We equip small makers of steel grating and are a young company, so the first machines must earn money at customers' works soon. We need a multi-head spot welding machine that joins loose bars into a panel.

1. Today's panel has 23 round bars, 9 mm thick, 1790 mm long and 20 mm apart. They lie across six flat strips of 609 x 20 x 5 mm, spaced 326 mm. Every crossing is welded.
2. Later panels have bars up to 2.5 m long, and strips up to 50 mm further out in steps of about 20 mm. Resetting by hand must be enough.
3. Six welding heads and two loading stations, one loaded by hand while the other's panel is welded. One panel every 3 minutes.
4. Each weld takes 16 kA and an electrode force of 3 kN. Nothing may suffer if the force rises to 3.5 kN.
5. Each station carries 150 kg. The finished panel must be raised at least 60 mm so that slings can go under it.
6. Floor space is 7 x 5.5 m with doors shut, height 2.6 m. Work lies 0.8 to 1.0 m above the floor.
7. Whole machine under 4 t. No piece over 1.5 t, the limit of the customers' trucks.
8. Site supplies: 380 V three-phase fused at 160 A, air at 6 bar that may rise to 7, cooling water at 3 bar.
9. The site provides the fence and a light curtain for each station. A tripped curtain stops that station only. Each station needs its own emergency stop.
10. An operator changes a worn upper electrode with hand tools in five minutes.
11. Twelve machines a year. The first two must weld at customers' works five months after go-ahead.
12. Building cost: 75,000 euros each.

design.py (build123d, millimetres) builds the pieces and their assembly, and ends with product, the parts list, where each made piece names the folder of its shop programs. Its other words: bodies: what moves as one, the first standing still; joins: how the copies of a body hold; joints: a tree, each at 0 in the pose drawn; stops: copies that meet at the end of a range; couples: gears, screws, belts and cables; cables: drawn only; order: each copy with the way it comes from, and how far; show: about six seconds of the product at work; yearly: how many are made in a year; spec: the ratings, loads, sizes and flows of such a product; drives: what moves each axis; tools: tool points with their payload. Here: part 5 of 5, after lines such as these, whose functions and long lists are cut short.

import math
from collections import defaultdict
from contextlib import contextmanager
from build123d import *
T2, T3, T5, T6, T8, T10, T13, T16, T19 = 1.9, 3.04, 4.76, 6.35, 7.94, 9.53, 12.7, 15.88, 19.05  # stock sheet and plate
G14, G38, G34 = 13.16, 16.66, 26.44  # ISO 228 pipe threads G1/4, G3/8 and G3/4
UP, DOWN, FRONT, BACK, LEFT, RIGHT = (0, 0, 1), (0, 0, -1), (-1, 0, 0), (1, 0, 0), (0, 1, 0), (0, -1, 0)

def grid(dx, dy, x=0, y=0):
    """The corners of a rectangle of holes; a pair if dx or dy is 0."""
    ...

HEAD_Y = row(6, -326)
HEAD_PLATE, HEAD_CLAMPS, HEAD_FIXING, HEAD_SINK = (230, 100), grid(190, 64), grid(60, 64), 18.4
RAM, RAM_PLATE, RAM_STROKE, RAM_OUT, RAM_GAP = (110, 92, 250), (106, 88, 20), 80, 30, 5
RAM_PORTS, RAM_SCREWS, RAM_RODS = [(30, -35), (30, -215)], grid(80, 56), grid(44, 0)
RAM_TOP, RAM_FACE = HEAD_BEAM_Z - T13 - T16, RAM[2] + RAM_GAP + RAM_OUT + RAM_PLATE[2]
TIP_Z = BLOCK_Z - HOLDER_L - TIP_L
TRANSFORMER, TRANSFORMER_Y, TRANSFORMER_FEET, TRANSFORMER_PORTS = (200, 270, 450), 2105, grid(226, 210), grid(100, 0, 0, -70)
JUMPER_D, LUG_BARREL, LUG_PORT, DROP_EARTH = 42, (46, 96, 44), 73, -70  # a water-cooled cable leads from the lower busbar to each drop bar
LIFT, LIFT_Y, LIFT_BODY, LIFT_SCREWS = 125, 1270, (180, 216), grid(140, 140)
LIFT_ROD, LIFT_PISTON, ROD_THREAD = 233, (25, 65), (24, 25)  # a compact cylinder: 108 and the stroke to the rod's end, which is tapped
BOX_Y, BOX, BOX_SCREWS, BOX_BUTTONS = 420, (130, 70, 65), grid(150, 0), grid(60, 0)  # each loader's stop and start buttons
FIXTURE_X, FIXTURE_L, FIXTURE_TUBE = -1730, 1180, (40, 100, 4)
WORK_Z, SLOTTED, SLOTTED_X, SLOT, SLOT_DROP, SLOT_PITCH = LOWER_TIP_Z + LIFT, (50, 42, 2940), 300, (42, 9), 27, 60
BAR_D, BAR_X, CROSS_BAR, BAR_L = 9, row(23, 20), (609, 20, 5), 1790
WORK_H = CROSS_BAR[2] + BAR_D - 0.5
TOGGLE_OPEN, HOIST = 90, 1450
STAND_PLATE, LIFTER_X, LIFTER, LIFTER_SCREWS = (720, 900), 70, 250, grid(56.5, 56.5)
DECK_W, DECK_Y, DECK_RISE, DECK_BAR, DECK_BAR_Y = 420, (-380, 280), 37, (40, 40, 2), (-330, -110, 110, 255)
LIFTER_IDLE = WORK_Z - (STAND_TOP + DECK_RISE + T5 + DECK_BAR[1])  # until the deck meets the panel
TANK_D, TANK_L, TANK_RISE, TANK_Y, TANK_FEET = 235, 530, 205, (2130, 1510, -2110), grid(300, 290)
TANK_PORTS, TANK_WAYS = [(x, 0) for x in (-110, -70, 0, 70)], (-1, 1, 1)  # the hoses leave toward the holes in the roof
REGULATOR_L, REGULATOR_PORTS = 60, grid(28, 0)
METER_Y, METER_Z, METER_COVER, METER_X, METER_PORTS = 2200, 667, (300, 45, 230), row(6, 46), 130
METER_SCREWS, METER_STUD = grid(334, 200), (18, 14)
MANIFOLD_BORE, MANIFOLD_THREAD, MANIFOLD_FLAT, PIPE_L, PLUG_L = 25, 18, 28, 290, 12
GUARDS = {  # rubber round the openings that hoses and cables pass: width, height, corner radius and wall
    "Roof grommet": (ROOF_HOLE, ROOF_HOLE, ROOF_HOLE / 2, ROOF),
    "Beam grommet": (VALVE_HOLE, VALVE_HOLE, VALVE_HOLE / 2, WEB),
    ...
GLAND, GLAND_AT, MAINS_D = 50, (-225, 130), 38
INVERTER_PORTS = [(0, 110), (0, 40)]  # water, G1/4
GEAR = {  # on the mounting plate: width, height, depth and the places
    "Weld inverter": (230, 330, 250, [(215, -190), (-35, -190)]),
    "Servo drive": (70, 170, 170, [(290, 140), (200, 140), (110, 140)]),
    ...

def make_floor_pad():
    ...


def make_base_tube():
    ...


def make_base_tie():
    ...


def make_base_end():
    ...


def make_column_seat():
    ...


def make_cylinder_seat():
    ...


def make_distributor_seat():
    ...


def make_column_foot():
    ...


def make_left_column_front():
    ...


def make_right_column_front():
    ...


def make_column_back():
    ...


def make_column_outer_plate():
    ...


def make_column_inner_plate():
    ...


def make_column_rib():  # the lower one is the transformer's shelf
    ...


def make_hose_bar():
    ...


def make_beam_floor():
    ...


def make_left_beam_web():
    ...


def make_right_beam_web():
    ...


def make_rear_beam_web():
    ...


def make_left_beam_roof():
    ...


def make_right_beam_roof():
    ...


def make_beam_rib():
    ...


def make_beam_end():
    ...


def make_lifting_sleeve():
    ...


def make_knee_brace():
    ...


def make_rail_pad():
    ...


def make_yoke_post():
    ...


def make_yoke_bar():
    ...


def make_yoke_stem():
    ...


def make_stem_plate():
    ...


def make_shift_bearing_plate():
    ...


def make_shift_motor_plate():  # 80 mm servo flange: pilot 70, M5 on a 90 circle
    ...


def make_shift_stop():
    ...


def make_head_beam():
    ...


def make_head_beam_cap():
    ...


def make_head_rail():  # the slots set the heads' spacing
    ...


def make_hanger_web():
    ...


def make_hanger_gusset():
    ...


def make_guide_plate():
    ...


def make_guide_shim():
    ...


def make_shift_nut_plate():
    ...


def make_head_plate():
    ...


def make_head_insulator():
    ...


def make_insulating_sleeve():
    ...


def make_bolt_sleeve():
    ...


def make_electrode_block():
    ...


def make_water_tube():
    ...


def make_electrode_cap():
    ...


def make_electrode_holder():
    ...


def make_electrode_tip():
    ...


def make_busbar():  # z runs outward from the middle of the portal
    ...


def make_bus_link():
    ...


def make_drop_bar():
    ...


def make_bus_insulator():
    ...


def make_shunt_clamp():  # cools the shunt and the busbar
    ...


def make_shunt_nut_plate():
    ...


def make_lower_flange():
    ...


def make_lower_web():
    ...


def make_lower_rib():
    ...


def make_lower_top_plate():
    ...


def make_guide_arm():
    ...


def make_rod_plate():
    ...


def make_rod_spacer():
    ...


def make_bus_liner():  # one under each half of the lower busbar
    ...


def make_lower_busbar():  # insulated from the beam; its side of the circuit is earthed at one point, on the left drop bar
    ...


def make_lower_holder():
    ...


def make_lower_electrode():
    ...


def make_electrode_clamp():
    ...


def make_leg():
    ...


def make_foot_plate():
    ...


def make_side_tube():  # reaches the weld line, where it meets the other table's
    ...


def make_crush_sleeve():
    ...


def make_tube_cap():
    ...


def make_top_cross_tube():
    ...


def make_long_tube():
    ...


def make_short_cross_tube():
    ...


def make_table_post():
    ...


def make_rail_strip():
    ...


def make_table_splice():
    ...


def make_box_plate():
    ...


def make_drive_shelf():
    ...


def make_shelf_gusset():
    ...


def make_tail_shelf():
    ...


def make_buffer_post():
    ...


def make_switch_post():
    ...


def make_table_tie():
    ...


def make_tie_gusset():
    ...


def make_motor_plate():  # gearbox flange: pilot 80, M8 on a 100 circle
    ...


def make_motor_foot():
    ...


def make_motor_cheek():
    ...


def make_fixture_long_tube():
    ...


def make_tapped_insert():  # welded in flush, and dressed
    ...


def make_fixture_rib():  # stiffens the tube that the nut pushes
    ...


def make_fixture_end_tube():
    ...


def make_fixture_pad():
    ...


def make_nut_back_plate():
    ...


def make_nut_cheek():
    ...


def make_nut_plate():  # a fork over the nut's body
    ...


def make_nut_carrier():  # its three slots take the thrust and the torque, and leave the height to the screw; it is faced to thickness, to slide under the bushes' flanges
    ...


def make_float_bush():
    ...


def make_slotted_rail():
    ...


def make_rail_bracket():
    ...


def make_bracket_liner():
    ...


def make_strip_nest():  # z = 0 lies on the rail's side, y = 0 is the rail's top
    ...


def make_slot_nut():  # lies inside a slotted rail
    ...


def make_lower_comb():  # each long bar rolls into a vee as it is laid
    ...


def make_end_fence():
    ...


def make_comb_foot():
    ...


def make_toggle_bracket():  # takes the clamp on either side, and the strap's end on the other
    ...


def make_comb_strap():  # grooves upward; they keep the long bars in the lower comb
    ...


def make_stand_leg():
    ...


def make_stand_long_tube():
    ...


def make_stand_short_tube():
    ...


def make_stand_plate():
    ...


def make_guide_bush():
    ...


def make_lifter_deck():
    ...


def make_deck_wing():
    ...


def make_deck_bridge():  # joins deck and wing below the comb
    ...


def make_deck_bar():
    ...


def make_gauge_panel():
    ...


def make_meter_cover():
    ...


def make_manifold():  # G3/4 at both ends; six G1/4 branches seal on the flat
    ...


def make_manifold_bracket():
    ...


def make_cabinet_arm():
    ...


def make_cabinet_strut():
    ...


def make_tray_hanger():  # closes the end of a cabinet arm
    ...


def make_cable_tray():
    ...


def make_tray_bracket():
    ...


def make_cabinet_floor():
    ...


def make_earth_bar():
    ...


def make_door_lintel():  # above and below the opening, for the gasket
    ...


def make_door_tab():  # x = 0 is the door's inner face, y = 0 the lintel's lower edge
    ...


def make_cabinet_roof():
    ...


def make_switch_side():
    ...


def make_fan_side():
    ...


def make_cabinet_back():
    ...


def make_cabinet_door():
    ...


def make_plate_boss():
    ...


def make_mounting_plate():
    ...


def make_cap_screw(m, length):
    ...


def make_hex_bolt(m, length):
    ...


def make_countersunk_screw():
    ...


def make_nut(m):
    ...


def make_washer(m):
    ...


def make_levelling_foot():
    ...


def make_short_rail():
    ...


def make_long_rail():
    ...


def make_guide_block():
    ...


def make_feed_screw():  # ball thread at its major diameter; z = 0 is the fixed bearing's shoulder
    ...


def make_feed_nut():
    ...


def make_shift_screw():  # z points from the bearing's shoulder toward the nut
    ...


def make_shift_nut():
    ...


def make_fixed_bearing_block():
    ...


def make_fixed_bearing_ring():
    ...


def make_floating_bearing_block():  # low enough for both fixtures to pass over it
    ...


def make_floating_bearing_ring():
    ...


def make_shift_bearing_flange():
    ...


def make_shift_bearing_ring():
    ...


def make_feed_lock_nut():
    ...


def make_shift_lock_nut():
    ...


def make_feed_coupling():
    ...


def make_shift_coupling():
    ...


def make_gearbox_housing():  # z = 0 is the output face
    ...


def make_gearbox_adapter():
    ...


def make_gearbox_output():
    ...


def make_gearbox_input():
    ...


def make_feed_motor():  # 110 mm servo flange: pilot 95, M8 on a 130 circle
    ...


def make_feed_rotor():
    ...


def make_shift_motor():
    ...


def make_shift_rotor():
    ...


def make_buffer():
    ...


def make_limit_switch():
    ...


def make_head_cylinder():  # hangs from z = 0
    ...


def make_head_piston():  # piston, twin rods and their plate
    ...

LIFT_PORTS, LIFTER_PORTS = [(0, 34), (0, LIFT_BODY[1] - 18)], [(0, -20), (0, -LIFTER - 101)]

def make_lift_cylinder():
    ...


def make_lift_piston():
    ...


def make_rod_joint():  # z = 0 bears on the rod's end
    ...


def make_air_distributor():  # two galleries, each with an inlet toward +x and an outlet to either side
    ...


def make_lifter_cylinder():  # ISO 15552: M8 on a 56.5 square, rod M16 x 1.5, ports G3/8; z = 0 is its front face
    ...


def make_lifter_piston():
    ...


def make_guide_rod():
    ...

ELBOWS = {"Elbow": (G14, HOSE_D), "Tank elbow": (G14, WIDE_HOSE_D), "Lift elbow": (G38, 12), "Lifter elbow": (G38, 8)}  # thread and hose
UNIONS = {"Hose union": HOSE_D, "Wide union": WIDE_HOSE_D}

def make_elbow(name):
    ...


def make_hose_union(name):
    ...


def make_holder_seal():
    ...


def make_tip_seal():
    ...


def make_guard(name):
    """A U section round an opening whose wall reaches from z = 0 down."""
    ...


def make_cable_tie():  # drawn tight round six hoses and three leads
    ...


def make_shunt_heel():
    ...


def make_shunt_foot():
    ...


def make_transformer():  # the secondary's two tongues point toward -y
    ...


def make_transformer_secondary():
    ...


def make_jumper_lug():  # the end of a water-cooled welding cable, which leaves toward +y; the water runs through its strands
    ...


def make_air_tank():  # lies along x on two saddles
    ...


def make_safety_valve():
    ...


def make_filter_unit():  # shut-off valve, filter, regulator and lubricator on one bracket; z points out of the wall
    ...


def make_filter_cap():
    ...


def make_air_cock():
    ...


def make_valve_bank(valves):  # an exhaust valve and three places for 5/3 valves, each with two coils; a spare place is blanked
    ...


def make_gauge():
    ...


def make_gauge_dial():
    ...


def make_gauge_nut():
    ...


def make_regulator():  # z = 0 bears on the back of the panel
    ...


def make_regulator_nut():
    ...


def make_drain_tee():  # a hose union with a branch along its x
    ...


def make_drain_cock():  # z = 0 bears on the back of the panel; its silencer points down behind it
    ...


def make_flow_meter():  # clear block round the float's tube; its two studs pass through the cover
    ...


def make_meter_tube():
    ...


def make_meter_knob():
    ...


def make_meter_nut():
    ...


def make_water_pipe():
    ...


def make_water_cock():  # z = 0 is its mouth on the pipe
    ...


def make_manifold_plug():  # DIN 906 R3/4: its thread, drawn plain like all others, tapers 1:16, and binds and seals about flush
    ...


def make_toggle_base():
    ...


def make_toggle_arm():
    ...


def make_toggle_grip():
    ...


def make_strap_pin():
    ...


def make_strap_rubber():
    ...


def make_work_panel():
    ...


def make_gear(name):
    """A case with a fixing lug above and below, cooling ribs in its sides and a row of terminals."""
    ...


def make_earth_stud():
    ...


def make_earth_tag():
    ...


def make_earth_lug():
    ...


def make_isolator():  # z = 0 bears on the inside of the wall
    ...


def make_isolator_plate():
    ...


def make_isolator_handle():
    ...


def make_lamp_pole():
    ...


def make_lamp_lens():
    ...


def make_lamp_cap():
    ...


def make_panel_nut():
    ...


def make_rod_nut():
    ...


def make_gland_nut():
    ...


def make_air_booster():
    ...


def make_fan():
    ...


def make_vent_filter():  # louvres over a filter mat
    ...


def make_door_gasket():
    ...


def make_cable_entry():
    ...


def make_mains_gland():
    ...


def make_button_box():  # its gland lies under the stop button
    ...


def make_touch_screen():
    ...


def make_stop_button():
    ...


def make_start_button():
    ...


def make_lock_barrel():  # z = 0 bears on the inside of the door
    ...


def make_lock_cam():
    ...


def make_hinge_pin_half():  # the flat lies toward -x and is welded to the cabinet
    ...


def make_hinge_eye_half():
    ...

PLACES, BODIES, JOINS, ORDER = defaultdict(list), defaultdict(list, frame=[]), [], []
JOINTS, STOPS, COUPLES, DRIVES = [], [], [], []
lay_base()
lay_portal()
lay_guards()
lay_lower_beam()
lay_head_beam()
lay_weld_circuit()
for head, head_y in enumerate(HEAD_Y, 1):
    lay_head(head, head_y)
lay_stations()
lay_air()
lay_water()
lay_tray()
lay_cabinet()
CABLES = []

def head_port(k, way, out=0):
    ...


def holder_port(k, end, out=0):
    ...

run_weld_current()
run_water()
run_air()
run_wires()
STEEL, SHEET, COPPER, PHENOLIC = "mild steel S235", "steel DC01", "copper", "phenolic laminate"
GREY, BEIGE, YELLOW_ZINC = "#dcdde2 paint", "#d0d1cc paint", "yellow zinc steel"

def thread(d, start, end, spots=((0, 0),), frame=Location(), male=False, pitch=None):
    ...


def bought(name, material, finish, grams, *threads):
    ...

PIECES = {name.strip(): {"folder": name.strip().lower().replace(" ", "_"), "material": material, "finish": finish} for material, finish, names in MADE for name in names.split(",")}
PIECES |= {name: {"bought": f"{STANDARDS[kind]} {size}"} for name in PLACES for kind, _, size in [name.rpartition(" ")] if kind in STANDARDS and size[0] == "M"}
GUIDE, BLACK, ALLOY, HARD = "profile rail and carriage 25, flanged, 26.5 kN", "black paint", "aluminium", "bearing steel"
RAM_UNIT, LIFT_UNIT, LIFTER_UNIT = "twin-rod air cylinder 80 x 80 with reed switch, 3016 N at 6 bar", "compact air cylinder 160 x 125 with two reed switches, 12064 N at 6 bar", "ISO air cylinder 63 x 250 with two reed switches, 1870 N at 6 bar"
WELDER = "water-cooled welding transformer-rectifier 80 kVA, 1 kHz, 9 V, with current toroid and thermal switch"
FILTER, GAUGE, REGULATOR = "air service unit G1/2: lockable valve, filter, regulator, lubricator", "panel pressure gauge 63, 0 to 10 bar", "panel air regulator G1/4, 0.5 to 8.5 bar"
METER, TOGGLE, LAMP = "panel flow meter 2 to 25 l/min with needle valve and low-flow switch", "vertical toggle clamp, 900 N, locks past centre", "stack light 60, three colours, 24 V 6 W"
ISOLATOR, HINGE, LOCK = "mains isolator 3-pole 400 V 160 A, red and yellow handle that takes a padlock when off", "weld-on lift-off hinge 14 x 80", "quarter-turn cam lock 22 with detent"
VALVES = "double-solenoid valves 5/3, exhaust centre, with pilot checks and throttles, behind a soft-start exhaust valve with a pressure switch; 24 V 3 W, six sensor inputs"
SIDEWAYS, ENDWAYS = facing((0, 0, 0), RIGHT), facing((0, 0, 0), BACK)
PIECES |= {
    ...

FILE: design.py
    "Head cylinder": bought(RAM_UNIT, ALLOY, ALLOY, 4000, thread(8, 0, -18, HEAD_FIXING), thread(G14, RAM[1] / 2, RAM[1] / 2 - 11, RAM_PORTS, SIDEWAYS)),
    "Head piston": bought(RAM_UNIT, "steel", "blackened steel", 3000, thread(8, -RAM_FACE, 18 - RAM_FACE, RAM_SCREWS)),
    "Lift cylinder": bought(LIFT_UNIT, ALLOY, ALLOY, 11000, thread(G38, LIFT_BODY[0] / 2, LIFT_BODY[0] / 2 - 9.5, LIFT_PORTS, SIDEWAYS)),
    "Lift piston": bought(LIFT_UNIT, "steel", "chrome", 4500, thread(ROD_THREAD[0], LIFT_ROD, LIFT_ROD - ROD_THREAD[1] - 5)),
    "Rod joint": bought("floating rod end M24 with a collar of 64, for a compact cylinder", "steel", "blackened steel", 560, thread(ROD_THREAD[0], 0, -ROD_THREAD[1], male=True)),

    "Air distributor": bought("air distributor block, two galleries of three push-in ports for 12 mm hose", ALLOY, ALLOY, 450),
    "Rod nut": {"bought": "ISO4035 M16x1.5"},
    "Lifter cylinder": bought(LIFTER_UNIT, ALLOY, ALLOY, 2300, thread(8, 0, -18, LIFTER_SCREWS), thread(G38, 37.5, 26.5, LIFTER_PORTS, ENDWAYS)),
    "Lifter piston": bought(LIFTER_UNIT, "steel", "chrome", 1100, thread(16, DECK_RISE, DECK_RISE + 32, male=True, pitch=1.5)),
    "Guide rod": bought("hardened ground shaft 25 x 380, one end tapped M10", HARD, "chrome", 1450, thread(10, 0, -25)),
    **{name: bought(f"brass swivel elbow {'G1/4' if port == G14 else 'G3/8'} for {hose} mm hose, 10 bar", "brass", "brass", 45, thread(port, 0, -9, male=True)) for name, (port, hose) in ELBOWS.items()},
    **{name: bought(f"nickel-plated straight union G1/4 for {hose} mm hose, 10 bar", "brass", "nickel", 25, thread(G14, 0, -9, male=True)) for name, hose in UNIONS.items()},
    "Holder seal": {"bought": "ORING 17x2"},
    "Tip seal": {"bought": "ORING 9x1.8"},
    "Cable tie": bought("releasable hose tie 7.6 wide, for bundles to 50 mm", "PA66", "black plastic", 3),
    "Shunt heel": bought("angled pressed end of a flexible copper shunt 60 x 10", COPPER, "copper", 440),
    "Shunt foot": bought("flat pressed end of a flexible copper shunt 60 x 10", COPPER, "copper", 490),
    "Transformer": bought(WELDER, "steel", "#2f4f8f paint", 32000, thread(G14, TRANSFORMER[2] + 25, TRANSFORMER[2] + 14, TRANSFORMER_PORTS)),
    "Transformer secondary": bought(WELDER, COPPER, "copper", 6000),
    "Jumper lug": bought("terminal of a water-cooled welding cable 600 mm2, 12 kA continuous, port G1/4", COPPER, "copper", 1250, thread(G14, LUG_BARREL[2], LUG_BARREL[2] - 11, [(0, LUG_PORT)])),
    "Air tank": bought("air receiver 20 l, 10 bar, on saddles", "steel", "#777a76 paint", 11000, thread(G14, TANK_RISE - TANK_D / 2 - 10, TANK_RISE - TANK_D / 2 + 2, TANK_PORTS)),
    "Safety valve": bought("safety and drain valve G1/4, 8 bar", "brass", "brass", 90, thread(G14, 0, -9, male=True)),
    "Filter unit": bought(FILTER, ALLOY, "#c4c2b8 paint", 2200),
    "Filter cap": bought(FILTER, "ABS", "#5878c8 plastic", 40),
    "Air cock": bought(FILTER, "ABS", "red plastic", 12),
    "Valve bank": bought(f"valve terminal: three {VALVES}", ALLOY, ALLOY, 1900),
    "Lifter bank": bought(f"valve terminal: two {VALVES}", ALLOY, ALLOY, 1600),
    "Gauge": bought(GAUGE, "steel", "blackened steel", 130, thread(52, 0, -30, male=True, pitch=1.5)),
    "Gauge dial": bought(GAUGE, ALLOY, "white paint", 10),
    "Gauge nut": bought("ring nut M52 x 1.5", "PA6", "black plastic", 10, thread(52, 0, 8, pitch=1.5)),
    "Regulator": bought(REGULATOR, ALLOY, "black plastic", 420, thread(G14, -REGULATOR_L, 11 - REGULATOR_L, REGULATOR_PORTS), thread(42, 0, 30, male=True, pitch=1.5)),
    "Regulator nut": bought("ring nut M42 x 1.5", "PA6", "black plastic", 35, thread(42, 0, 18, pitch=1.5)),
    "Drain tee": bought("nickel-plated run tee G1/4 for 10 mm hose, with a branch for 8 mm hose, 10 bar", "brass", "nickel", 35, thread(G14, 0, -9, male=True)),
    "Drain cock": bought("panel drain cock M22 x 1.5 with silencer, for 8 mm hose, 10 bar", "brass", "nickel", 160, thread(22, 0, 12, male=True, pitch=1.5)),
    "Flow meter": bought(METER, "acrylic", "clear", 170, thread(METER_STUD[0], 0, -METER_STUD[1], grid(0, METER_PORTS), male=True, pitch=1.5),
                         thread(G14, -METER_STUD[1], 11 - METER_STUD[1], grid(0, METER_PORTS))),
    "Meter tube": bought(METER, "PPSU", "#c8762c plastic", 10),
    "Meter knob": bought(METER, "ABS", "black plastic", 12),
    "Meter nut": bought("thin nut M18 x 1.5", "brass", "nickel", 12, thread(METER_STUD[0], 0, 6, pitch=1.5)),
    "Water pipe": bought("galvanised pipe nipple G3/4 x 306", "steel", "zinc steel", 550, thread(G34, 0, -16, male=True), thread(G34, PIPE_L - 16, PIPE_L, male=True)),
    "Water cock": bought("brass ball valve G3/4", "brass", "brass", 330, thread(G34, 0, 16)),
    "Manifold plug": bought("taper screw plug DIN906 R3/4, brass, hexagon socket 12", "brass", "brass", 46, [t | {"taper": "1:16"} for t in thread(G34, 0, -PLUG_L, male=True)]),
    "Toggle base": bought(TOGGLE, "steel", "zinc steel", 130),
    "Toggle arm": bought(TOGGLE, "steel", "zinc steel", 110),
    "Toggle grip": bought(TOGGLE, "PVC", "red plastic", 12),
    "Strap pin": bought("bullet-nosed locating pin 10 x 23 with a stud M6", "steel", "blackened steel", 12, thread(6, 0, -6, male=True)),
    "Strap rubber": bought("silicone strip 12 x 8, 40 Shore A, cut 460 long", "silicone", "#a03a28 rubber", 50),
    "Work panel": bought("grating panel of 23 round bars on six strips", "steel", "#4a3a30 paint", 23000) | {"prop": True},
    "Weld inverter": bought("water-cooled medium-frequency weld inverter with timer, 400 V 80 kVA", ALLOY, "#34383c paint", 19000,
                            thread(G14, GEAR["Weld inverter"][2] - 8, GEAR["Weld inverter"][2] - 19, INVERTER_PORTS)),
    "Servo drive": bought("servo drive 400 V 1.5 kW with safe torque off", ALLOY, "#34383c plastic", 1700),
    "PLC": bought("PLC 24 V, 48 inputs, 40 short-circuit-proof sourcing outputs of 0.5 A in separately fed groups, three pulse axes", "ABS V0", "#8c9094 plastic", 800),
    "Power supply": bought("power supply 400 V to 24 V 10 A", ALLOY, ALLOY, 900),
    "Safety relay": bought("two-channel safety relay 24 V 6 A with manual reset, instant and delayed contacts", "ABS V0", "#e8c020 plastic", 300),
    "Main breaker": bought("moulded-case circuit breaker 3-pole 400 V 160 A", "bakelite", "#55595c plastic", 2000),
    "Branch breaker": bought("miniature circuit breaker 3-pole 400 V C16, on a rail bracket", "PA6 V0", "#c8cac6 plastic", 380),
    "Contactor": bought("contactor 3-pole 400 V 160 A, coil 24 V", "bakelite", "#55595c plastic", 3400),
    "Terminal strip": bought("terminal strip, 36 ways", "PA6 V0", "#9a9c98 plastic", 400),
    "Earth stud": bought("steel earthing stud M8 x 16 with a weld flange of 20", "mild steel S235", "copper", 11, thread(8, 2, 16, male=True)),
    "Earth tag": bought("crimped copper ring lug M8 for earth wires to 16 mm2", COPPER, "tin", 6),
    "Earth lug": bought("crimped copper ring lug M8 for earth wires of 35 mm2", COPPER, "tin", 14),
    "Isolator": bought(ISOLATOR, "PA6-GF30 V0", "#55595c plastic", 1600, thread(22, 0, T2 + 8, male=True, pitch=1.5)),
    "Isolator plate": bought(ISOLATOR, "PA6 V0", "#f0c020 plastic", 50, thread(22, 0, 8, pitch=1.5)),
    "Isolator handle": bought(ISOLATOR, "PA6 V0", "#d02818 plastic", 60),
    "Lamp pole": bought(LAMP, ALLOY, BLACK, 260, thread(22, 0, -14, male=True, pitch=1.5)),
    "Green lamp": bought(LAMP, "PC", "#14804a plastic", 70),
    "Amber lamp": bought(LAMP, "PC", "#f08018 plastic", 70),
    "Red lamp": bought(LAMP, "PC", "#d02018 plastic", 70),
    "Lamp cap": bought(LAMP, "PC", "#d02018 plastic", 20),
    "Panel nut": bought("panel nut M22 x 1.5", "brass", "nickel", 15, thread(22, 0, 6, pitch=1.5)),
    "Air booster": bought("air pressure booster 80 bore with regulator, set to 7 bar", ALLOY, ALLOY, 4200),
    "Fan": bought("fan 120 x 38, 24 V 5 W", "PBT-GF30", "black plastic", 260),
    "Vent filter": bought("louvred vent 150 x 150 with filter mat, IP54", "ABS V0", "#c8cac6 plastic", 150),
    "Door gasket": bought("self-adhesive foam gasket 14 x 4.5, as a frame", "foam", "black rubber", 35),
    "Cable entry": bought("cable entry frame with ten gripping grommets", "PA6 V0", "black plastic", 300),
    "Mains gland": bought("cable gland M50 x 1.5 for cables of 30 to 38 mm", "brass", "nickel", 330, thread(GLAND, 0, -12, male=True, pitch=1.5)),
    "Gland nut": bought("lock nut M50 x 1.5", "brass", "nickel", 45, thread(GLAND, 0, 6, pitch=1.5)),
    "Button box": bought("enclosure for two 22 mm buttons, with a cable gland, IP65", "PC V0", "#c8cac6 plastic", 250, thread(22, BOX[2], BOX[2] - 16, BOX_BUTTONS, pitch=1.5)),
    "Touch screen": bought("touch panel 10 inch, 24 V 8 W", "ABS V0", "#24272b plastic", 1100),
    "Stop button": bought("latching mushroom emergency stop for a 22 mm hole, two forced NC contacts", "PA6", "#d02018 plastic", 60, thread(22, 0, -16, male=True, pitch=1.5)),
    "Start button": bought("push button 22 mm, 1 NO, 24 V", "PA6", "#14804a plastic", 40, thread(22, 0, -16, male=True, pitch=1.5)),
    "Lock barrel": bought(LOCK, "zinc", "chrome", 50, thread(22, 0, 10, male=True, pitch=1.5)),
    "Lock cam": bought(LOCK, "steel", "zinc steel", 45),
    "Hinge pin half": bought(HINGE, "mild steel S235", BEIGE, 70),
    "Hinge eye half": bought(HINGE, "mild steel S235", BEIGE, 45),
}
PIECES |= {name: bought(f"rubber edge grommet for an opening {w} x {h}, {wall} mm panel", "rubber EPDM", "black rubber", round(0.09 * (w + h))) | {"flexible": True} for name, (w, h, _, wall) in GUARDS.items()}


def show():
    press, first = TIP_Z - WORK_Z - WORK_H, -FIXTURE_X + BAR_X[8]

    def heads(at):
        return {f"head {k}": at for k in range(1, len(HEAD_Y) + 1)}

    def in_turn():
        """Three heads share a transformer, so only one of them is on the work at a time."""
        return [(heads(0) | {f"head {k}": press, f"head {k + 3}": press}, 0.2) for k in (1, 2, 3)] + [(heads(0), 0.15)]

    def lifters(end, at):
        return {f"{end} left lifter": at, f"{end} right lifter": at, f"{end} panel": max(at - LIFTER_IDLE, 0)}

    def clamps(end, angle):
        return {f"clamp {k + 4 * (end == 'rear')}": angle for k in range(1, 5)}

    moves = [
        ({"front feed": first} | heads(-RAM_OUT) | clamps("rear", TOGGLE_OPEN) | lifters("rear", LIFTER_IDLE), 1.4),
        ({"lower beam": LIFT} | heads(0) | lifters("rear", LIFTER), 0.4),
        *in_turn(),
        ({"shift": BAR_X[1] - BAR_X[0]} | lifters("rear", LIFTER_IDLE), 0.2),
        *in_turn(),
        ({"lower beam": 0, "shift": 0} | heads(-RAM_OUT) | lifters("rear", 0) | clamps("rear", 0), 0.5),
        ({"front feed": 0}, 1.1),
        ({"rear feed": first / 2} | clamps("front", TOGGLE_OPEN) | lifters("front", LIFTER_IDLE), 0.7),
        ({"rear feed": first} | lifters("front", LIFTER), 0.7),
    ]
    return [{"move": move, "seconds": seconds} for move, seconds in moves]


def copies(name, piece):
    return [place * piece for place in PLACES[name]]


if __name__ == "__main__":
    assembly = Compound(children=[
        *copies("Floor pad", make_floor_pad()),  # Floor pad
        *copies("Base tube", make_base_tube()),  # Base tube
        *copies("Base tie", make_base_tie()),  # Base tie
        *copies("Base end", make_base_end()),  # Base end
        *copies("Column seat", make_column_seat()),  # Column seat
        *copies("Cylinder seat", make_cylinder_seat()),  # Cylinder seat
        *copies("Distributor seat", make_distributor_seat()),  # Distributor seat
        *copies("Column foot", make_column_foot()),  # Column foot
        *copies("Column inner plate", make_column_inner_plate()),  # Column inner plate
        *copies("Column back", make_column_back()),  # Column back
        *copies("Column rib", make_column_rib()),  # Column rib
        *copies("Left column front", make_left_column_front()),  # Left column front
        *copies("Column outer plate", make_column_outer_plate()),  # Column outer plate
        *copies("Rail pad", make_rail_pad()),  # Rail pad
        *copies("Right column front", make_right_column_front()),  # Right column front
        *copies("Beam floor", make_beam_floor()),  # Beam floor
        *copies("Rear beam web", make_rear_beam_web()),  # Rear beam web
        *copies("Beam rib", make_beam_rib()),  # Beam rib
        *copies("Beam end", make_beam_end()),  # Beam end
        *copies("Lifting sleeve", make_lifting_sleeve()),  # Lifting sleeve
        *copies("Left beam web", make_left_beam_web()),  # Left beam web
        *copies("Right beam web", make_right_beam_web()),  # Right beam web
        *copies("Left beam roof", make_left_beam_roof()),  # Left beam roof
        *copies("Knee brace", make_knee_brace()),  # Knee brace
        *copies("Right beam roof", make_right_beam_roof()),  # Right beam roof
        *copies("Yoke bar", make_yoke_bar()),  # Yoke bar
        *copies("Yoke post", make_yoke_post()),  # Yoke post
        *copies("Yoke stem", make_yoke_stem()),  # Yoke stem
        *copies("Stem plate", make_stem_plate()),  # Stem plate
        *copies("Shift bearing plate", make_shift_bearing_plate()),  # Shift bearing plate
        *copies("Shift motor plate", make_shift_motor_plate()),  # Shift motor plate
        *copies("Bolt M16x35", make_hex_bolt(16, 35)),  # Bolt M16x35
        *copies("Trunk trim", make_guard("Trunk trim")),  # Trunk trim
        *copies("Roof grommet", make_guard("Roof grommet")),  # Roof grommet
        *copies("Duct trim", make_guard("Duct trim")),  # Duct trim
        *copies("Beam grommet", make_guard("Beam grommet")),  # Beam grommet
        *copies("Column grommet", make_guard("Column grommet")),  # Column grommet
        *copies("Jumper trim", make_guard("Jumper trim")),  # Jumper trim
        *copies("Air distributor", make_air_distributor()),  # Air distributor
        *copies("Screw M6x12", make_cap_screw(6, 12)),  # Screw M6x12
        *copies("Lift cylinder", make_lift_cylinder()),  # Lift cylinder
        *copies("Lift piston", make_lift_piston()),  # Lift piston
        *copies("Lift elbow", make_elbow("Lift elbow")),  # Lift elbow
        *copies("Screw M12x35", make_cap_screw(12, 35)),  # Screw M12x35
        *copies("Rod plate", make_rod_plate()),  # Rod plate
        *copies("Rod joint", make_rod_joint()),  # Rod joint
        *copies("Rod spacer", make_rod_spacer()),  # Rod spacer
        *copies("Short rail", make_short_rail()),  # Short rail
        *copies("Screw M6x25", make_cap_screw(6, 25)),  # Screw M6x25
        *copies("Guide block", make_guide_block()),  # Guide block
        *copies("Lower flange", make_lower_flange()),  # Lower flange
        *copies("Lower web", make_lower_web()),  # Lower web
        *copies("Lower rib", make_lower_rib()),  # Lower rib
        *copies("Lower top plate", make_lower_top_plate()),  # Lower top plate
        *copies("Guide arm", make_guide_arm()),  # Guide arm
        *copies("Guide plate", make_guide_plate()),  # Guide plate
        *copies("Guide shim", make_guide_shim()),  # Guide shim
        *copies("Screw M8x25", make_cap_screw(8, 25)),  # Screw M8x25
        *copies("Screw M10x40", make_cap_screw(10, 40)),  # Screw M10x40
        *copies("Bus liner", make_bus_liner()),  # Bus liner
        *copies("Lower busbar", make_lower_busbar()),  # Lower busbar
        *copies("Bolt sleeve", make_bolt_sleeve()),  # Bolt sleeve
        *copies("Washer M10", make_washer(10)),  # Washer M10
        *copies("Jumper lug", make_jumper_lug()),  # Jumper lug
        *copies("Washer M12", make_washer(12)),  # Washer M12
        *copies("Elbow", make_elbow("Elbow")),  # Elbow
        *copies("Lower holder", make_lower_holder()),  # Lower holder
        *copies("Screw M8x30", make_cap_screw(8, 30)),  # Screw M8x30
        *copies("Lower electrode", make_lower_electrode()),  # Lower electrode
        *copies("Electrode clamp", make_electrode_clamp()),  # Electrode clamp
        *copies("Screw M8x45", make_cap_screw(8, 45)),  # Screw M8x45
        *copies("Shift bearing flange", make_shift_bearing_flange()),  # Shift bearing flange
        *copies("Shift bearing ring", make_shift_bearing_ring()),  # Shift bearing ring
        *copies("Head rail", make_head_rail()),  # Head rail
        *copies("Head beam", make_head_beam()),  # Head beam
        *copies("Head beam cap", make_head_beam_cap()),  # Head beam cap
        *copies("Hanger web", make_hanger_web()),  # Hanger web
        *copies("Hanger gusset", make_hanger_gusset()),  # Hanger gusset
        *copies("Shift nut plate", make_shift_nut_plate()),  # Shift nut plate
        *copies("Shift stop", make_shift_stop()),  # Shift stop
        *copies("Screw M8x80", make_cap_screw(8, 80)),  # Screw M8x80
        *copies("Shift screw", make_shift_screw()),  # Shift screw
        *copies("Shift nut", make_shift_nut()),  # Shift nut
        *copies("Shift lock nut", make_shift_lock_nut()),  # Shift lock nut
        *copies("Shift coupling", make_shift_coupling()),  # Shift coupling
        *copies("Shift motor", make_shift_motor()),  # Shift motor
        *copies("Shift rotor", make_shift_rotor()),  # Shift rotor
        *copies("Screw M5x25", make_cap_screw(5, 25)),  # Screw M5x25
        *copies("Screw M4x12", make_cap_screw(4, 12)),  # Screw M4x12
        *copies("Transformer", make_transformer()),  # Transformer
        *copies("Transformer secondary", make_transformer_secondary()),  # Transformer secondary
        *copies("Hose union", make_hose_union("Hose union")),  # Hose union
        *copies("Wide union", make_hose_union("Wide union")),  # Wide union
        *copies("Screw M10x25", make_cap_screw(10, 25)),  # Screw M10x25
        *copies("Drop bar", make_drop_bar()),  # Drop bar
        *copies("Bolt M12x40", make_hex_bolt(12, 40)),  # Bolt M12x40
        *copies("Bus link", make_bus_link()),  # Bus link
        *copies("Hose bar", make_hose_bar()),  # Hose bar
        *copies("Screw M6x16", make_cap_screw(6, 16)),  # Screw M6x16
        *copies("Bus insulator", make_bus_insulator()),  # Bus insulator
        *copies("Busbar", make_busbar()),  # Busbar
        *copies("Screw M10x35", make_cap_screw(10, 35)),  # Screw M10x35
        *copies("Head cylinder", make_head_cylinder()),  # Head cylinder
        *copies("Head piston", make_head_piston()),  # Head piston
        *copies("Head plate", make_head_plate()),  # Head plate
        *copies("Countersunk screw M8x30", make_countersunk_screw()),  # Countersunk screw M8x30
        *copies("Head insulator", make_head_insulator()),  # Head insulator
        *copies("Electrode block", make_electrode_block()),  # Electrode block
        *copies("Water tube", make_water_tube()),  # Water tube
        *copies("Insulating sleeve", make_insulating_sleeve()),  # Insulating sleeve
        *copies("Screw M8x50", make_cap_screw(8, 50)),  # Screw M8x50
        *copies("Holder seal", make_holder_seal()),  # Holder seal
        *copies("Electrode holder", make_electrode_holder()),  # Electrode holder
        *copies("Electrode cap", make_electrode_cap()),  # Electrode cap
        *copies("Screw M6x35", make_cap_screw(6, 35)),  # Screw M6x35
        *copies("Electrode tip", make_electrode_tip()),  # Electrode tip
        *copies("Tip seal", make_tip_seal()),  # Tip seal
        *copies("Screw M10x30", make_cap_screw(10, 30)),  # Screw M10x30
        *copies("Shunt heel", make_shunt_heel()),  # Shunt heel
        *copies("Shunt nut plate", make_shunt_nut_plate()),  # Shunt nut plate
        *copies("Shunt foot", make_shunt_foot()),  # Shunt foot
        *copies("Shunt clamp", make_shunt_clamp()),  # Shunt clamp
        *copies("Screw M8x60", make_cap_screw(8, 60)),  # Screw M8x60
        *copies("Side tube", make_side_tube()),  # Side tube
        *copies("Top cross tube", make_top_cross_tube()),  # Top cross tube
        *copies("Long tube", make_long_tube()),  # Long tube
        *copies("Short cross tube", make_short_cross_tube()),  # Short cross tube
        *copies("Crush sleeve", make_crush_sleeve()),  # Crush sleeve
        *copies("Leg", make_leg()),  # Leg
        *copies("Table post", make_table_post()),  # Table post
        *copies("Foot plate", make_foot_plate()),  # Foot plate
        *copies("Tube cap", make_tube_cap()),  # Tube cap
        *copies("Rail strip", make_rail_strip()),  # Rail strip
        *copies("Drive shelf", make_drive_shelf()),  # Drive shelf
        *copies("Shelf gusset", make_shelf_gusset()),  # Shelf gusset
        *copies("Tail shelf", make_tail_shelf()),  # Tail shelf
        *copies("Buffer post", make_buffer_post()),  # Buffer post
        *copies("Switch post", make_switch_post()),  # Switch post
        *copies("Box plate", make_box_plate()),  # Box plate
        *copies("Cabinet arm", make_cabinet_arm()),  # Cabinet arm
        *copies("Cabinet strut", make_cabinet_strut()),  # Cabinet strut
        *copies("Tray hanger", make_tray_hanger()),  # Tray hanger
        *copies("Nut M16", make_nut(16)),  # Nut M16
        *copies("Levelling foot", make_levelling_foot()),  # Levelling foot
        *copies("Table tie", make_table_tie()),  # Table tie
        *copies("Tie gusset", make_tie_gusset()),  # Tie gusset
        *copies("Washer M8", make_washer(8)),  # Washer M8
        *copies("Screw M8x20", make_cap_screw(8, 20)),  # Screw M8x20
        *copies("Screw M10x90", make_cap_screw(10, 90)),  # Screw M10x90
        *copies("Nut M10", make_nut(10)),  # Nut M10
        *copies("Button box", make_button_box()),  # Button box
        *copies("Screw M5x10", make_cap_screw(5, 10)),  # Screw M5x10
        *copies("Start button", make_start_button()),  # Start button
        *copies("Stop button", make_stop_button()),  # Stop button
        *copies("Stand leg", make_stand_leg()),  # Stand leg
        *copies("Stand long tube", make_stand_long_tube()),  # Stand long tube
        *copies("Stand short tube", make_stand_short_tube()),  # Stand short tube
        *copies("Stand plate", make_stand_plate()),  # Stand plate
        *copies("Lifter cylinder", make_lifter_cylinder()),  # Lifter cylinder
        *copies("Lifter piston", make_lifter_piston()),  # Lifter piston
        *copies("Lifter elbow", make_elbow("Lifter elbow")),  # Lifter elbow
        *copies("Guide bush", make_guide_bush()),  # Guide bush
        *copies("Screw M5x12", make_cap_screw(5, 12)),  # Screw M5x12
        *copies("Lifter deck", make_lifter_deck()),  # Lifter deck
        *copies("Deck wing", make_deck_wing()),  # Deck wing
        *copies("Deck bridge", make_deck_bridge()),  # Deck bridge
        *copies("Deck bar", make_deck_bar()),  # Deck bar
        *copies("Guide rod", make_guide_rod()),  # Guide rod
        *copies("Screw M10x20", make_cap_screw(10, 20)),  # Screw M10x20
        *copies("Rod nut", make_rod_nut()),  # Rod nut
        *copies("Limit switch", make_limit_switch()),  # Limit switch
        *copies("Table splice", make_table_splice()),  # Table splice
        *copies("Long rail", make_long_rail()),  # Long rail
        *copies("Buffer", make_buffer()),  # Buffer
        *copies("Fixture long tube", make_fixture_long_tube()),  # Fixture long tube
        *copies("Fixture end tube", make_fixture_end_tube()),  # Fixture end tube
        *copies("Fixture pad", make_fixture_pad()),  # Fixture pad
        *copies("Tapped insert", make_tapped_insert()),  # Tapped insert
        *copies("Fixture rib", make_fixture_rib()),  # Fixture rib
        *copies("Nut back plate", make_nut_back_plate()),  # Nut back plate
        *copies("Nut cheek", make_nut_cheek()),  # Nut cheek
        *copies("Nut plate", make_nut_plate()),  # Nut plate
        *copies("Nut carrier", make_nut_carrier()),  # Nut carrier
        *copies("Float bush", make_float_bush()),  # Float bush
        *copies("Bracket liner", make_bracket_liner()),  # Bracket liner
        *copies("Rail bracket", make_rail_bracket()),  # Rail bracket
        *copies("Slotted rail", make_slotted_rail()),  # Slotted rail
        *copies("Toggle bracket", make_toggle_bracket()),  # Toggle bracket
        *copies("Nut M8", make_nut(8)),  # Nut M8
        *copies("Strap pin", make_strap_pin()),  # Strap pin
        *copies("Strip nest", make_strip_nest()),  # Strip nest
        *copies("Slot nut", make_slot_nut()),  # Slot nut
        *copies("Screw M6x20", make_cap_screw(6, 20)),  # Screw M6x20
        *copies("Lower comb", make_lower_comb()),  # Lower comb
        *copies("Comb foot", make_comb_foot()),  # Comb foot
        *copies("End fence", make_end_fence()),  # End fence
        *copies("Screw M8x40", make_cap_screw(8, 40)),  # Screw M8x40
        *copies("Floating bearing block", make_floating_bearing_block()),  # Floating bearing block
        *copies("Floating bearing ring", make_floating_bearing_ring()),  # Floating bearing ring
        *copies("Screw M10x70", make_cap_screw(10, 70)),  # Screw M10x70
        *copies("Feed screw", make_feed_screw()),  # Feed screw
        *copies("Feed nut", make_feed_nut()),  # Feed nut
        *copies("Fixed bearing block", make_fixed_bearing_block()),  # Fixed bearing block
        *copies("Fixed bearing ring", make_fixed_bearing_ring()),  # Fixed bearing ring
        *copies("Screw M10x80", make_cap_screw(10, 80)),  # Screw M10x80
        *copies("Feed lock nut", make_feed_lock_nut()),  # Feed lock nut
        *copies("Feed coupling", make_feed_coupling()),  # Feed coupling
        *copies("Motor plate", make_motor_plate()),  # Motor plate
        *copies("Motor foot", make_motor_foot()),  # Motor foot
        *copies("Motor cheek", make_motor_cheek()),  # Motor cheek
        *copies("Gearbox housing", make_gearbox_housing()),  # Gearbox housing
        *copies("Gearbox adapter", make_gearbox_adapter()),  # Gearbox adapter
        *copies("Gearbox output", make_gearbox_output()),  # Gearbox output
        *copies("Gearbox input", make_gearbox_input()),  # Gearbox input
        *copies("Feed motor", make_feed_motor()),  # Feed motor
        *copies("Feed rotor", make_feed_rotor()),  # Feed rotor
        *copies("Work panel", make_work_panel()),  # Work panel
        *copies("Comb strap", make_comb_strap()),  # Comb strap
        *copies("Strap rubber", make_strap_rubber()),  # Strap rubber
        *copies("Toggle base", make_toggle_base()),  # Toggle base
        *copies("Toggle arm", make_toggle_arm()),  # Toggle arm
        *copies("Toggle grip", make_toggle_grip()),  # Toggle grip
        *copies("Air tank", make_air_tank()),  # Air tank
        *copies("Safety valve", make_safety_valve()),  # Safety valve
        *copies("Tank elbow", make_elbow("Tank elbow")),  # Tank elbow
        *copies("Screw M10x16", make_cap_screw(10, 16)),  # Screw M10x16
        *copies("Filter unit", make_filter_unit()),  # Filter unit
        *copies("Air cock", make_air_cock()),  # Air cock
        *copies("Filter cap", make_filter_cap()),  # Filter cap
        *copies("Screw M6x10", make_cap_screw(6, 10)),  # Screw M6x10
        *copies("Valve bank", make_valve_bank(3)),  # Valve bank
        *copies("Gauge panel", make_gauge_panel()),  # Gauge panel
        *copies("Gauge", make_gauge()),  # Gauge
        *copies("Gauge dial", make_gauge_dial()),  # Gauge dial
        *copies("Gauge nut", make_gauge_nut()),  # Gauge nut
        *copies("Drain tee", make_drain_tee()),  # Drain tee
        *copies("Drain cock", make_drain_cock()),  # Drain cock
        *copies("Regulator", make_regulator()),  # Regulator
        *copies("Regulator nut", make_regulator_nut()),  # Regulator nut
        *copies("Cable tie", make_cable_tie()),  # Cable tie
        *copies("Lifter bank", make_valve_bank(2)),  # Lifter bank
        *copies("Meter cover", make_meter_cover()),  # Meter cover
        *copies("Flow meter", make_flow_meter()),  # Flow meter
        *copies("Meter tube", make_meter_tube()),  # Meter tube
        *copies("Meter knob", make_meter_knob()),  # Meter knob
        *copies("Meter nut", make_meter_nut()),  # Meter nut
        *copies("Manifold", make_manifold()),  # Manifold
        *copies("Manifold plug", make_manifold_plug()),  # Manifold plug
        *copies("Manifold bracket", make_manifold_bracket()),  # Manifold bracket
        *copies("Water pipe", make_water_pipe()),  # Water pipe
        *copies("Water cock", make_water_cock()),  # Water cock
        *copies("Tray bracket", make_tray_bracket()),  # Tray bracket
        *copies("Cable tray", make_cable_tray()),  # Cable tray
        *copies("Nut M6", make_nut(6)),  # Nut M6
        *copies("Cabinet floor", make_cabinet_floor()),  # Cabinet floor
        *copies("Switch side", make_switch_side()),  # Switch side
        *copies("Fan side", make_fan_side()),  # Fan side
        *copies("Cabinet roof", make_cabinet_roof()),  # Cabinet roof
        *copies("Door lintel", make_door_lintel()),  # Door lintel
        *copies("Cabinet back", make_cabinet_back()),  # Cabinet back
        *copies("Plate boss", make_plate_boss()),  # Plate boss
        *copies("Hinge pin half", make_hinge_pin_half()),  # Hinge pin half
        *copies("Earth bar", make_earth_bar()),  # Earth bar
        *copies("Earth tag", make_earth_tag()),  # Earth tag
        *copies("Screw M8x10", make_cap_screw(8, 10)),  # Screw M8x10
        *copies("Earth lug", make_earth_lug()),  # Earth lug
        *copies("Cable entry", make_cable_entry()),  # Cable entry
        *copies("Screw M5x20", make_cap_screw(5, 20)),  # Screw M5x20
        *copies("Nut M5", make_nut(5)),  # Nut M5
        *copies("Mains gland", make_mains_gland()),  # Mains gland
        *copies("Gland nut", make_gland_nut()),  # Gland nut
        *copies("Lamp pole", make_lamp_pole()),  # Lamp pole
        *copies("Green lamp", make_lamp_lens()),  # Green lamp
        *copies("Amber lamp", make_lamp_lens()),  # Amber lamp
        *copies("Red lamp", make_lamp_lens()),  # Red lamp
        *copies("Lamp cap", make_lamp_cap()),  # Lamp cap
        *copies("Panel nut", make_panel_nut()),  # Panel nut
        *copies("Air booster", make_air_booster()),  # Air booster
        *copies("Mounting plate", make_mounting_plate()),  # Mounting plate
        *copies("Weld inverter", make_gear("Weld inverter")),  # Weld inverter
        *copies("Servo drive", make_gear("Servo drive")),  # Servo drive
        *copies("PLC", make_gear("PLC")),  # PLC
        *copies("Power supply", make_gear("Power supply")),  # Power supply
        *copies("Safety relay", make_gear("Safety relay")),  # Safety relay
        *copies("Main breaker", make_gear("Main breaker")),  # Main breaker
        *copies("Branch breaker", make_gear("Branch breaker")),  # Branch breaker
        *copies("Contactor", make_gear("Contactor")),  # Contactor
        *copies("Terminal strip", make_gear("Terminal strip")),  # Terminal strip
        *copies("Fan", make_fan()),  # Fan
        *copies("Vent filter", make_vent_filter()),  # Vent filter
        *copies("Screw M4x50", make_cap_screw(4, 50)),  # Screw M4x50
        *copies("Nut M4", make_nut(4)),  # Nut M4
        *copies("Isolator", make_isolator()),  # Isolator
        *copies("Isolator plate", make_isolator_plate()),  # Isolator plate
        *copies("Isolator handle", make_isolator_handle()),  # Isolator handle
        *copies("Cabinet door", make_cabinet_door()),  # Cabinet door

        *copies("Hinge eye half", make_hinge_eye_half()),  # Hinge eye half
        *copies("Door tab", make_door_tab()),  # Door tab
        *copies("Earth stud", make_earth_stud()),  # Earth stud
        *copies("Door gasket", make_door_gasket()),  # Door gasket
        *copies("Touch screen", make_touch_screen()),  # Touch screen
        *copies("Lock barrel", make_lock_barrel()),  # Lock barrel
        *copies("Lock cam", make_lock_cam()),  # Lock cam
    ])

product = {
    "name": "Six-head gantry spot welder",
    "yearly": 12,
    "pieces": PIECES,
    "bodies": dict(BODIES),
    "joins": JOINS,
    "joints": JOINTS,
    "stops": STOPS,
    "couples": COUPLES,
    "drives": DRIVES,
    "tools": [{"on": f"Slotted rail-{k}", "at": [s * FIXTURE_X, 0, WORK_Z], "payload_kg": 150} for k, s in ((1, 1), (3, -1))],
    # Rails: mains 3 x 380 V, 146 A rms, on 4 x 70 mm2 (black, 38; cores 16), through isolator, 160 A breaker and contactor; weld current 9 V DC, 16 kA from each transformer, a tenth of the time; 24 V, 10 A from the power supply.
    # Branch breakers, C16: one behind the contactor for the three servo drives, one behind the main breaker for the power supply.
    # Inverters: each from the contactor on its own 4 x 35 mm2 (black, 24), 73 A rms. Transformers: one inverter each, on screened 2 x 35 mm2 with earth (black, 24); toroid and thermal switch come back to that inverter (grey, 6).
    # Weld return: a water-cooled jumper of 600 mm2 (black, 42) to each transformer; 5.1 kA rms make 0.7 kW in it, which warms 4 l/min by 2.5 K.
    # Front feed, rear feed, shift: servo drives 1 to 3, 14 A peak, on 4 x 2.5 mm2 (black, 11) and a screened encoder cable (black, 8); the axes are level and have no brakes.
    # Heads, lower beam, lifters: eleven 5/3 valves, 22 coils of 125 mA, switched on their plus side by the PLC's outputs, on four multicores (grey, 9).
    # The multicores' other cores feed each bank's exhaust valve and bring back the reed switches (black, 4): one on each head, and one at each end of every lift and lifter cylinder.
    # They also bring back each bank's pressure switch, set 0.5 bar under its regulator: low air, like low water flow, takes away the weld enable and stops the cycle.
    # A feed runs only while both lift cylinders and its two lifters report down and all heads report up.
    # The fixtures share their rails: by the absolute encoders, the PLC keeps the two feeds' travels under 2200 in all, also when they are jogged.
    # The lower beam rises only while one feed stands at 1530 or beyond, or both are parked; the heads press only while it reports up; lifters rise only under a parked fixture.
    # Limit switches (black, 5), low-flow switches (grey, 6) and stack light: PLC, by the terminal strip. Start button on the door and touch panel: PLC. Fan: 24 V rail.
    # Earth: the mains' earth core (35 mm2, green, 11) ends on the earth bar, which is bolted to the bare cabinet floor; from there 35 mm2 to the portal and to the left drop bar, and 10 mm2 (green, 6) to the door.
    # Stop buttons, on the door and at each station (grey, 7), in series: safety relay 1. At once it takes the 24 V off the weld enable, all valve outputs and the exhaust valves: the valves centre, and the pilot checks hold the cylinders.
    # The drives brake their axes meanwhile; after 0.5 s it opens their safe torque off and drops the contactor.
    # Stations: safety relays 2 and 3 do the same for one feed and its lifters alone, so that one station is loaded while the other welds. The site's light curtain at that station trips it, and the loader's start button resets it.
    # The machine has no guards of its own: the fence and the two light curtains belong to the site
    "cables": CABLES,
    "order": ORDER,
    "show": show(),
    "spec": {
        "grams": 3200000,
        "volts": 380,
        "loads": [{"on": "Electrode tip-3", "newtons": 3500, "way": UP}, {"on": "Lower electrode-3", "newtons": 3500, "way": DOWN}],
        "flows": [{"of": "water", "bar": 3, "in": list(head_port(0, RIGHT, -4)), "out": list(head_port(0, LEFT, -4)), "bore": 4},
                  {"of": "water", "bar": 3, "in": list(holder_port(0, -1, -4)), "out": list(holder_port(0, 1, -4)), "bore": 8}],
    },
}
